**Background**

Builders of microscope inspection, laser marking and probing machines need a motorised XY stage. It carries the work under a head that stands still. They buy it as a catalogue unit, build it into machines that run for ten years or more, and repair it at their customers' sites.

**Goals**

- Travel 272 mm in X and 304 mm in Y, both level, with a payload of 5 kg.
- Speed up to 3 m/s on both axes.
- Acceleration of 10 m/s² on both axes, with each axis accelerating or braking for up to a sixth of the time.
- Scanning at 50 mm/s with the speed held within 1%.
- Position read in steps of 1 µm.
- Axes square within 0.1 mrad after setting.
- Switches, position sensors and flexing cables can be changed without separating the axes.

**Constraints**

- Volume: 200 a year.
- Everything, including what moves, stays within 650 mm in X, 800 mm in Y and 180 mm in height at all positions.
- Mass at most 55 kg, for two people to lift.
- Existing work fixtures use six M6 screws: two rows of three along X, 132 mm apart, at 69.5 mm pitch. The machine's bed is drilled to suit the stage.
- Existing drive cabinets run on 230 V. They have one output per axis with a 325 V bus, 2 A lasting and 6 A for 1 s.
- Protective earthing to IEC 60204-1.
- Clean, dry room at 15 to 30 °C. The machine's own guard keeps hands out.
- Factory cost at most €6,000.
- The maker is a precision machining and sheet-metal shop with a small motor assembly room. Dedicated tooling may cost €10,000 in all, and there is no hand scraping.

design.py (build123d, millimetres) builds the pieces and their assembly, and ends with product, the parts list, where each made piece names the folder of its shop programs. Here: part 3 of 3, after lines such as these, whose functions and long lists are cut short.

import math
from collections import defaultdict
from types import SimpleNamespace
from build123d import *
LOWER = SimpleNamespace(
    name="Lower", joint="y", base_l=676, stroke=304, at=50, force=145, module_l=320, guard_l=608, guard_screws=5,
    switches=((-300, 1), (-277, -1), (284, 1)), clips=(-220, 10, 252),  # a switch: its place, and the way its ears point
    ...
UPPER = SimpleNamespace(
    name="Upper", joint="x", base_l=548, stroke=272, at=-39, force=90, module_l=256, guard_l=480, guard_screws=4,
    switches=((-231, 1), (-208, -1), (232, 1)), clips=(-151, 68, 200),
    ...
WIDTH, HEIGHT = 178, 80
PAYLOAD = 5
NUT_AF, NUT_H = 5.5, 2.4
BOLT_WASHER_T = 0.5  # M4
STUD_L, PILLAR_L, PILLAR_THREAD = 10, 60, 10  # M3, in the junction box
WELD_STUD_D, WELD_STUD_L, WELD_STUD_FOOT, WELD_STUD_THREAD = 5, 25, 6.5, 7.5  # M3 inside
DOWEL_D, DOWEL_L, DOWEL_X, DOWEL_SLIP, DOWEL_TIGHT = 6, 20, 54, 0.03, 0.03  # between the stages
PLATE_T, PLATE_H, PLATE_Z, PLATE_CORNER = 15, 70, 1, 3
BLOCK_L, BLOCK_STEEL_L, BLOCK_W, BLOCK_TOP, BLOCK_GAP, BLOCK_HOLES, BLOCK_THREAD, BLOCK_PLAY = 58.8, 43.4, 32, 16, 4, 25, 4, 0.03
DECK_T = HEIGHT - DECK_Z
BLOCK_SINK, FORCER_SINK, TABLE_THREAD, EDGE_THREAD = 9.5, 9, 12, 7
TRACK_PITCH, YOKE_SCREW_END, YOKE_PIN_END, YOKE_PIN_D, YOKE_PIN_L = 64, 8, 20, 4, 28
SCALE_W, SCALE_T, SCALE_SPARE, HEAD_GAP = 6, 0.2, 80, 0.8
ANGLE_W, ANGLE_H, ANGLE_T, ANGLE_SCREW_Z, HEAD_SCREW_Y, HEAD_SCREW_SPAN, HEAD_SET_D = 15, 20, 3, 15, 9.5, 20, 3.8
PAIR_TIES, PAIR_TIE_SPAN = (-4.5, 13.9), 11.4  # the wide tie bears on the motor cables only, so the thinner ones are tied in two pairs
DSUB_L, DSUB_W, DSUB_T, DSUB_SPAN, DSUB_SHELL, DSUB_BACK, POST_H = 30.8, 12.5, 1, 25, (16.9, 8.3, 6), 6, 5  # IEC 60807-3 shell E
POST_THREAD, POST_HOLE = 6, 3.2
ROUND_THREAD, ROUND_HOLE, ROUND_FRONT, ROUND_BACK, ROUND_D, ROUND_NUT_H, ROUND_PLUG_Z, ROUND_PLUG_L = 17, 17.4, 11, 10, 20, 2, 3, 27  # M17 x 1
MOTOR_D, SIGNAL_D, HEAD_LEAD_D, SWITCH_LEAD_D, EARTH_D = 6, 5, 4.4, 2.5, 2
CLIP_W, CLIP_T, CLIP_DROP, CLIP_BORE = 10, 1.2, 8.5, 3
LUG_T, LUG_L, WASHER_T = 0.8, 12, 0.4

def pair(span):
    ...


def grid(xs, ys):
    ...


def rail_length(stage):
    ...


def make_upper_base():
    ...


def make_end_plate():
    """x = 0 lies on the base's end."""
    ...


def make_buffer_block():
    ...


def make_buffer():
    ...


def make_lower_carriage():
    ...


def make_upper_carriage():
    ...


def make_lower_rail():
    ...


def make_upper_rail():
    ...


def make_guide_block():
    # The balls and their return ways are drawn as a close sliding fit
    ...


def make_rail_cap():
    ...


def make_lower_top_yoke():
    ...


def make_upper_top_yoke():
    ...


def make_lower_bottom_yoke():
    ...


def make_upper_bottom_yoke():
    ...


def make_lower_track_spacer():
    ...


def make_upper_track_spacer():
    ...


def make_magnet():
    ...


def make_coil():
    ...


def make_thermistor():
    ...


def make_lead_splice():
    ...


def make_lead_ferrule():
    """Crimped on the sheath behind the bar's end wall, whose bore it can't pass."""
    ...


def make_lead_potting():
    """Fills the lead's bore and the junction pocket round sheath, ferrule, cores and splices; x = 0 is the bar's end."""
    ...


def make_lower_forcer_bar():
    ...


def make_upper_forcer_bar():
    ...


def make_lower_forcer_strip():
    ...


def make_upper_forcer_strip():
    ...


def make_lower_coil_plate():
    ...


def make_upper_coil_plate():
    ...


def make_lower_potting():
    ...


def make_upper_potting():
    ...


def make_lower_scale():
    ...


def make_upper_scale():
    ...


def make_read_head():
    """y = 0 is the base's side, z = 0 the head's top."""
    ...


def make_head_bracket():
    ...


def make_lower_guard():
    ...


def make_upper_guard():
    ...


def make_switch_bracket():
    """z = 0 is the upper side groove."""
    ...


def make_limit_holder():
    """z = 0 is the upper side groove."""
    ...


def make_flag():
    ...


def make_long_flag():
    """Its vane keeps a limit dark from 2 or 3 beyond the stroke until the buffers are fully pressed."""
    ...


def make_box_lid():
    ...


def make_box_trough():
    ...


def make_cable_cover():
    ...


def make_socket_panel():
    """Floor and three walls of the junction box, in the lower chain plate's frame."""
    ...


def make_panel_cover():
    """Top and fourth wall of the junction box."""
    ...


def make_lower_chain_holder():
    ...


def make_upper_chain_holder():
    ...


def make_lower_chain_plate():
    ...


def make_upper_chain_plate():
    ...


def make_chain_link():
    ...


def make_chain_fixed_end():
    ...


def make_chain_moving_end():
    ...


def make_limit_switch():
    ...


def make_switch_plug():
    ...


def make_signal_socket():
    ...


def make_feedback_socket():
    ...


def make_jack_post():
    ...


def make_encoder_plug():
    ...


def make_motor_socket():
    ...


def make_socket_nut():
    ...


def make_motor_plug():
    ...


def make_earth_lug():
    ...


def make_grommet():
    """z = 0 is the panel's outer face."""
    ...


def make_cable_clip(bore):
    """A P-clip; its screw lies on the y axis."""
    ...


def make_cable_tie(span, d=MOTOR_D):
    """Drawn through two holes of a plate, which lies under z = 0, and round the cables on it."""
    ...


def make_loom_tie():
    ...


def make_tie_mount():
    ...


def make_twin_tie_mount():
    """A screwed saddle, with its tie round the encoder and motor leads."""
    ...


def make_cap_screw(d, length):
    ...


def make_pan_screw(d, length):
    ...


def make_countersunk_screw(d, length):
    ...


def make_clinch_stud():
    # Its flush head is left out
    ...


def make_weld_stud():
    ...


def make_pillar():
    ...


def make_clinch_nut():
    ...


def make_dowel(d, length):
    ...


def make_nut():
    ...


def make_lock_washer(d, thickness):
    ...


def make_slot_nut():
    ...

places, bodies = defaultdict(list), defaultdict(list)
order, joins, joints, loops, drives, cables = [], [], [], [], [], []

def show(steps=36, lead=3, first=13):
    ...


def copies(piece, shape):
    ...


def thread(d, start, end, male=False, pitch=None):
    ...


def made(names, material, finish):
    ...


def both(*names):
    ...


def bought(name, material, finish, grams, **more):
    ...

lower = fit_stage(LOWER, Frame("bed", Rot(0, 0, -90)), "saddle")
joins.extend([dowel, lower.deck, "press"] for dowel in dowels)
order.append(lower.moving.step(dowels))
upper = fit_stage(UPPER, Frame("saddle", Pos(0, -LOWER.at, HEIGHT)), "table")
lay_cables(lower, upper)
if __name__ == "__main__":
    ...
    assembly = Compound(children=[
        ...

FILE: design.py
        *copies("Upper base", make_upper_base()),  # Upper base
        *copies("Lower carriage", make_lower_carriage()),  # Lower carriage
        *copies("Upper carriage", make_upper_carriage()),  # Upper carriage
        *copies("Lower rail", make_lower_rail()),  # Lower rail
        *copies("Upper rail", make_upper_rail()),  # Upper rail
        *copies("Lower bottom yoke", make_lower_bottom_yoke()),  # Lower bottom yoke
        *copies("Upper bottom yoke", make_upper_bottom_yoke()),  # Upper bottom yoke
        *copies("Lower track spacer", make_lower_track_spacer()),  # Lower track spacer
        *copies("Upper track spacer", make_upper_track_spacer()),  # Upper track spacer
        *copies("Lower top yoke", make_lower_top_yoke()),  # Lower top yoke
        *copies("Upper top yoke", make_upper_top_yoke()),  # Upper top yoke
        *copies("Lower forcer bar", make_lower_forcer_bar()),  # Lower forcer bar
        *copies("Upper forcer bar", make_upper_forcer_bar()),  # Upper forcer bar
        *copies("Lower forcer strip", make_lower_forcer_strip()),  # Lower forcer strip
        *copies("Upper forcer strip", make_upper_forcer_strip()),  # Upper forcer strip
        *copies("Lower coil plate", make_lower_coil_plate()),  # Lower coil plate
        *copies("Upper coil plate", make_upper_coil_plate()),  # Upper coil plate
        *copies("Lower potting", make_lower_potting()),  # Lower potting
        *copies("Upper potting", make_upper_potting()),  # Upper potting
        *copies("Lower scale", make_lower_scale()),  # Lower scale
        *copies("Upper scale", make_upper_scale()),  # Upper scale
        *copies("Lower guard", make_lower_guard()),  # Lower guard
        *copies("Upper guard", make_upper_guard()),  # Upper guard
        *copies("Lower chain holder", make_lower_chain_holder()),  # Lower chain holder
        *copies("Upper chain holder", make_upper_chain_holder()),  # Upper chain holder
        *copies("Lower chain plate", make_lower_chain_plate()),  # Lower chain plate
        *copies("Upper chain plate", make_upper_chain_plate()),  # Upper chain plate
        *copies("End plate", make_end_plate()),  # End plate
        *copies("Buffer block", make_buffer_block()),  # Buffer block
        *copies("Buffer", make_buffer()),  # Buffer
        *copies("Guide block", make_guide_block()),  # Guide block
        *copies("Rail cap", make_rail_cap()),  # Rail cap
        *copies("Magnet", make_magnet()),  # Magnet
        *copies("Coil", make_coil()),  # Coil
        *copies("Thermistor", make_thermistor()),  # Thermistor
        *copies("Lead splice", make_lead_splice()),  # Lead splice
        *copies("Lead ferrule", make_lead_ferrule()),  # Lead ferrule
        *copies("Lead potting", make_lead_potting()),  # Lead potting
        *copies("Read head", make_read_head()),  # Read head
        *copies("Head bracket", make_head_bracket()),  # Head bracket
        *copies("Switch bracket", make_switch_bracket()),  # Switch bracket
        *copies("Limit switch", make_limit_switch()),  # Limit switch
        *copies("Switch plug", make_switch_plug()),  # Switch plug
        *copies("Flag", make_flag()),  # Flag
        *copies("Long flag", make_long_flag()),  # Long flag
        *copies("Limit holder", make_limit_holder()),  # Limit holder
        *copies("Box lid", make_box_lid()),  # Box lid
        *copies("Box trough", make_box_trough()),  # Box trough
        *copies("Socket panel", make_socket_panel()),  # Socket panel
        *copies("Panel cover", make_panel_cover()),  # Panel cover
        *copies("Cable cover", make_cable_cover()),  # Cable cover
        *copies("Chain link", make_chain_link()),  # Chain link
        *copies("Chain fixed end", make_chain_fixed_end()),  # Chain fixed end
        *copies("Chain moving end", make_chain_moving_end()),  # Chain moving end
        *copies("Signal socket", make_signal_socket()),  # Signal socket
        *copies("Feedback socket", make_feedback_socket()),  # Feedback socket
        *copies("Jack post", make_jack_post()),  # Jack post
        *copies("Encoder plug", make_encoder_plug()),  # Encoder plug
        *copies("Motor socket", make_motor_socket()),  # Motor socket
        *copies("Socket nut", make_socket_nut()),  # Socket nut
        *copies("Motor plug", make_motor_plug()),  # Motor plug
        *copies("Earth lug", make_earth_lug()),  # Earth lug
        *copies("Grommet", make_grommet()),  # Grommet
        *copies("Cable clip", make_cable_clip(CLIP_BORE)),  # Cable clip
        *copies("Lead clip", make_cable_clip(HEAD_LEAD_D)),  # Lead clip
        *copies("Motor clip", make_cable_clip(MOTOR_D)),  # Motor clip
        *copies("Signal clip", make_cable_clip(SIGNAL_D)),  # Signal clip
        *copies("Cable tie", make_cable_tie(UPPER.tie_span)),  # Cable tie
        *copies("Wide cable tie", make_cable_tie(LOWER.tie_span)),  # Wide cable tie
        *copies("Narrow cable tie", make_cable_tie(PAIR_TIE_SPAN, SIGNAL_D)),  # Narrow cable tie
        *copies("Tie mount", make_tie_mount()),  # Tie mount
        *copies("Twin tie mount", make_twin_tie_mount()),  # Twin tie mount
        *copies("Slot nut", make_slot_nut()),  # Slot nut
        *copies("Loom tie", make_loom_tie()),  # Loom tie
        *copies("Lock washer", make_lock_washer(3, WASHER_T)),  # Lock washer
        *copies("Box washer", make_lock_washer(4, BOLT_WASHER_T)),  # Box washer
        *copies("Nut", make_nut()),  # Nut
        *copies("Clinch nut", make_clinch_nut()),  # Clinch nut
        *copies("Clinch stud", make_clinch_stud()),  # Clinch stud
        *copies("Weld stud", make_weld_stud()),  # Weld stud
        *copies("Pillar", make_pillar()),  # Pillar
        *copies("Box bolt", make_cap_screw(4, 8)),  # Box bolt
        *copies("Yoke screw", make_countersunk_screw(4, 30)),  # Yoke screw
        *copies("Flush screw", make_countersunk_screw(3, 8)),  # Flush screw
        *copies("Yoke dowel", make_dowel(YOKE_PIN_D, YOKE_PIN_L)),  # Yoke dowel
        *copies("Stack dowel", make_dowel(DOWEL_D, DOWEL_L)),  # Stack dowel
        *copies("Cap screw M3x8", make_cap_screw(3, 8)),  # Cap screw M3x8
        *copies("Cap screw M3x12", make_cap_screw(3, 12)),  # Cap screw M3x12
        *copies("Cap screw M4x16", make_cap_screw(4, 16)),  # Cap screw M4x16
        *copies("Cap screw M4x25", make_cap_screw(4, 25)),  # Cap screw M4x25
        *copies("Cap screw M5x35", make_cap_screw(5, 35)),  # Cap screw M5x35
        *copies("Cap screw M6x25", make_cap_screw(6, 25)),  # Cap screw M6x25
        *copies("Cap screw M6x40", make_cap_screw(6, 40)),  # Cap screw M6x40

        *copies("Cap screw M8x16", make_cap_screw(8, 16)),  # Cap screw M8x16
        *copies("Pan screw M3x6", make_pan_screw(3, 6)),  # Pan screw M3x6
        *copies("Pan screw M3x8", make_pan_screw(3, 8)),  # Pan screw M3x8
        *copies("Pan screw M3x16", make_pan_screw(3, 16)),  # Pan screw M3x16
        *copies("Pan screw M4x8", make_pan_screw(4, 8)),  # Pan screw M4x8
    ])

    GUIDE = "profile rail and carriage miniature 15, long, 6.37 kN, rail cut to length"
    CHAIN = "energy chain 15 x 40, pitch 20, R38, with end brackets"
    SWITCH = "slotted optical sensor EE-SX674, 24 V 35 mA, NPN, with plug"
    SOCKET = "M17 power panel socket, 7 pins, 630 V 9 A, shrouded crimp contacts, earth pin bonded to the shell, with nut"
    product = {
        "name": "XY linear motor stage, 272 x 304",
        "yearly": 200,
        "pieces": {
            **made(both("base") + ["Head bracket"], "aluminium 6063-T6", "anodised aluminium"),
            **made(both("carriage", "forcer bar", "forcer strip") + ["End plate", "Buffer block"], "aluminium 6061-T6", "anodised aluminium"),
            **made(both("top yoke", "bottom yoke", "track spacer"), "mild steel S235", "bright silver"),
            **made(both("coil plate"), "phenolic laminate", "black plastic"),
            **made(both("guard", "chain holder", "chain plate") + ["Switch bracket", "Limit holder", "Flag", "Long flag", "Box lid", "Box trough", "Socket panel", "Panel cover"], "stainless steel 304", "bright silver"),
            **made(["Cable cover"], "aluminium 5052-H32", "anodised aluminium"),
            **{f"{s.name} rail": bought(GUIDE, "bearing steel", "bright silver", round(1.06 * rail_length(s))) for s in (LOWER, UPPER)},
            "Guide block": bought(GUIDE, "bearing steel", "bright silver", 92, threads=[thread(3, (x, y, BLOCK_TOP), (x, y, BLOCK_TOP - BLOCK_THREAD)) for x, y in grid(pair(BLOCK_HOLES), pair(BLOCK_HOLES))]),
            "Rail cap": bought("rail hole cap C3", "acetal (POM)", "#2f9e6e plastic", 0.05),
            "Buffer": bought("polyurethane buffer 17 x 18, 90 Shore A", "TPU", "#e0763c rubber", 4),
            "Magnet": bought("NdFeB block magnet N48SH 60 x 14 x 4.5, epoxy coated", "neodymium", "#3a3835 paint", 28),
            "Coil": bought("air-cored motor coil 65 x 25 x 5.6, 190 turns of 0.5 self-bonding wire, class H, 2.2 ohm, 2 A", "copper", "copper", 43),
            **{f"{s.name} potting": bought("epoxy vacuum casting resin, alumina filled, class F", "epoxy resin", "black plastic", round(0.21 * s.forcer_l)) for s in (LOWER, UPPER)},
            "Lead potting": bought("epoxy sealing resin", "epoxy resin", "black plastic", 6),
            **{f"{s.name} scale": bought(f"self-adhesive gold scale tape, 20 um, with index mark, {s.stroke + SCALE_SPARE} long", "steel", "gold", 4) for s in (LOWER, UPPER)},
            "Thermistor": bought("PTC winding thermistor DIN 44082, 120 C, one bead of a triplet, in two polyester sleeves for reinforced insulation, 4 kV", "PET", "blue plastic", 0.15),
            "Lead splice": bought("crimp butt splice 0.2 to 0.75 mm2 in shrink sleeve, 600 V 8 A", "copper", "blue plastic", 0.3),
            "Lead ferrule": bought("crimp ring for a 6 mm cable sheath", "copper", "tin", 0.6),
            "Read head": bought("optical linear encoder read head, 1 um TTL, 5 V 120 mA", "zinc", "dark grey paint", 11, threads=[thread(3, (x, HEAD_SCREW_Y, 0), (x, HEAD_SCREW_Y, -EDGE_THREAD)) for x in pair(HEAD_SCREW_SPAN)]),
            "Limit switch": bought(SWITCH, "PBT", "black plastic", 3),
            "Switch plug": bought(SWITCH, "PBT", "black plastic", 1),
            "Chain link": bought(CHAIN, "PA6", "#262626 plastic", 5),
            "Chain fixed end": bought(CHAIN, "PA6", "#262626 plastic", 8),
            "Chain moving end": bought(CHAIN, "PA6", "#262626 plastic", 8),
            "Signal socket": bought("D-sub 9 panel connector, 125 V 5 A", "steel", "bright silver", 6),
            "Feedback socket": bought("D-sub high-density 15 panel connector, shell E, 125 V 3 A", "steel", "bright silver", 6),
            "Jack post": bought("D-sub jack post M3", "brass", "bright silver", 1, threads=[thread(3, (0, 0, 0), (0, 0, -POST_THREAD), True), thread(3, (0, 0, POST_H), (0, 0, 0.5))]),
            "Encoder plug": bought("D-sub 9 cable plug with metal hood, 125 V 5 A", "zinc", "bright silver", 28),
            "Motor socket": bought(SOCKET, "brass", "bright silver", 18, threads=[thread(ROUND_THREAD, (0, 0, 0), (0, 0, ROUND_FRONT), True, 1)]),
            "Socket nut": bought(SOCKET, "brass", "bright silver", 2, threads=[thread(ROUND_THREAD, (0, 0, 0), (0, 0, ROUND_NUT_H), pitch=1)]),
            "Motor plug": bought("M17 power cable plug, 7 contacts, 630 V 9 A", "brass", "bright silver", 30, threads=[thread(ROUND_THREAD, (0, 0, ROUND_PLUG_Z), (0, 0, ROUND_FRONT), pitch=1)]),
            "Earth lug": bought("ring terminal M3, 1 mm2, bare", "copper", "tin", 0.5),
            "Grommet": bought("oval rubber grommet for a 36 x 11 slot", "rubber EPDM", "black rubber", 2),
            **{name: bought(f"nylon P-clip {bore} mm, 10 wide, M3", "PA6", "#dcdcd6 plastic", 0.5) for name, bore in (("Cable clip", CLIP_BORE), ("Lead clip", HEAD_LEAD_D), ("Motor clip", MOTOR_D), ("Signal clip", SIGNAL_D))},
            **{name: bought("nylon strap tie 3.6 wide, drawn flat round a plate, 180 N", "PA6", "white plastic", 0.4, flexible=True) for name in (LOWER.tie, UPPER.tie, "Narrow cable tie")},
            "Tie mount": bought("self-adhesive cable tie mount with tie, one lead", "PA6", "white plastic", 0.2),
            "Twin tie mount": bought("screw-on cable tie saddle M3 with tie, two leads, 180 N", "PA6", "white plastic", 0.6),
            "Slot nut": bought("square nut JIS B 1163 M3", "steel", "zinc steel", 0.45, threads=[thread(3, (0, 0, 0), (0, 0, -NUT_H))]),
            "Loom tie": bought("nylon strap tie 3.6 wide, drawn round a loom", "PA6", "white plastic", 0.2, flexible=True),
            "Lock washer": bought("toothed lock washer DIN 6797 A 3.2", "spring steel", "zinc steel", 0.05),
            "Box washer": bought("toothed lock washer DIN 6797 A 4.3", "spring steel", "zinc steel", 0.1),
            "Nut": {"bought": "ISO4032 M3"},
            "Clinch nut": {"bought": "CLINCH M3", "material": "precipitation hardened stainless steel A286", "finish": "bright silver"},  # type SP, for stainless sheet
            "Clinch stud": {"bought": f"STUD M3x{STUD_L}", "material": "hardened stainless steel 420", "finish": "bright silver"},  # type FH4, for stainless sheet
            "Weld stud": bought("tapped weld stud ISO 13918 IT, 5 x 25, M3", "stainless steel 304", "bright silver", 3.6, threads=[thread(3, (0, 0, WELD_STUD_L), (0, 0, WELD_STUD_L - WELD_STUD_THREAD))]),
            "Pillar": bought(f"hexagon standoff M3 x {PILLAR_L}, female-female, 5.5 across flats", "brass", "bright silver", 13,
                             threads=[thread(3, (0, 0, 0), (0, 0, PILLAR_THREAD)), thread(3, (0, 0, PILLAR_L), (0, 0, PILLAR_L - PILLAR_THREAD))]),
            "Box bolt": {"bought": "ISO4762 M4x8", "finish": "bright silver"},
            "Yoke screw": {"bought": "ISO10642 M4x30", "finish": "bright silver"},
            "Flush screw": {"bought": "ISO10642 M3x8", "finish": "bright silver"},
            "Yoke dowel": {"bought": f"ISO2338 {YOKE_PIN_D}x{YOKE_PIN_L}"},
            "Stack dowel": {"bought": f"ISO2338 {DOWEL_D}x{DOWEL_L}"},
            **{name: {"bought": name.replace("Cap screw", "ISO4762").replace("Pan screw", "ISO7045"), "finish": "bright silver"} for name in places if " screw M" in name},
        },
        "bodies": dict(bodies),
        "joins": joins,
        "joints": joints,
        "loops": loops,
        "drives": drives,
        "tools": [{"on": upper.deck, "at": upper.moving.point((0, 0, DECK_T)), "payload_kg": PAYLOAD}],
        "carries": [{"on": [upper.deck], "newtons": 10 * PAYLOAD}],
        # Supply, all from the drive cabinet, which holds the mains fuses; its stop button brakes both axes and cuts the 325 V bus:
        #   325 V bus, three phases, 2 A lasting and 6 A for 1 s an axis, limited by the amplifier; the lower motor needs 260 V at most:
        #     M17 socket in the junction box, grey cable (U, V, W, earth, thermistors), M17 plug, socket in the carriage's box, grey lead, splices, coils in star
        #   Thermistors, one a phase, in series: two separately screened cores of the grey cable, to the isolated input that trips the amplifier
        #   5 V, 0.12 A an axis: amplifier's encoder input, 15-pin D-sub in the junction box, black cable, plug, D-sub in the carriage's box, black lead, read head
        #   24 V, 0.1 A an axis: amplifier's limit and home inputs, limit connector on the base, three leads, optical switches
        #     The lower connector stands still and takes the cabinet's cable. The upper one is wired on from its back, through the lower chain,
        #     to the junction box's middle D-sub; its own face is for running that axis alone
        #   Earth: the machine's wire comes to a screw on the junction box, which is bolted bare to its cover and chain plate
        #     Each base has a green wire of its own to that box, with no plug in it; the upper one runs through the lower chain
        #     Each grey cable's core earths its box lid and forcer bar; each lid earths its carriage by two screws in bare threads
        "cables": cables,
        "order": order,
        "show": show(),
        "spec": {"grams": 49500, "volts": 230, "size": [UPPER.base_l + 2 * PLATE_T, LOWER.base_l + 2 * PLATE_T, 2 * HEIGHT], "mates": [[upper.deck, "M6"]]},
    }
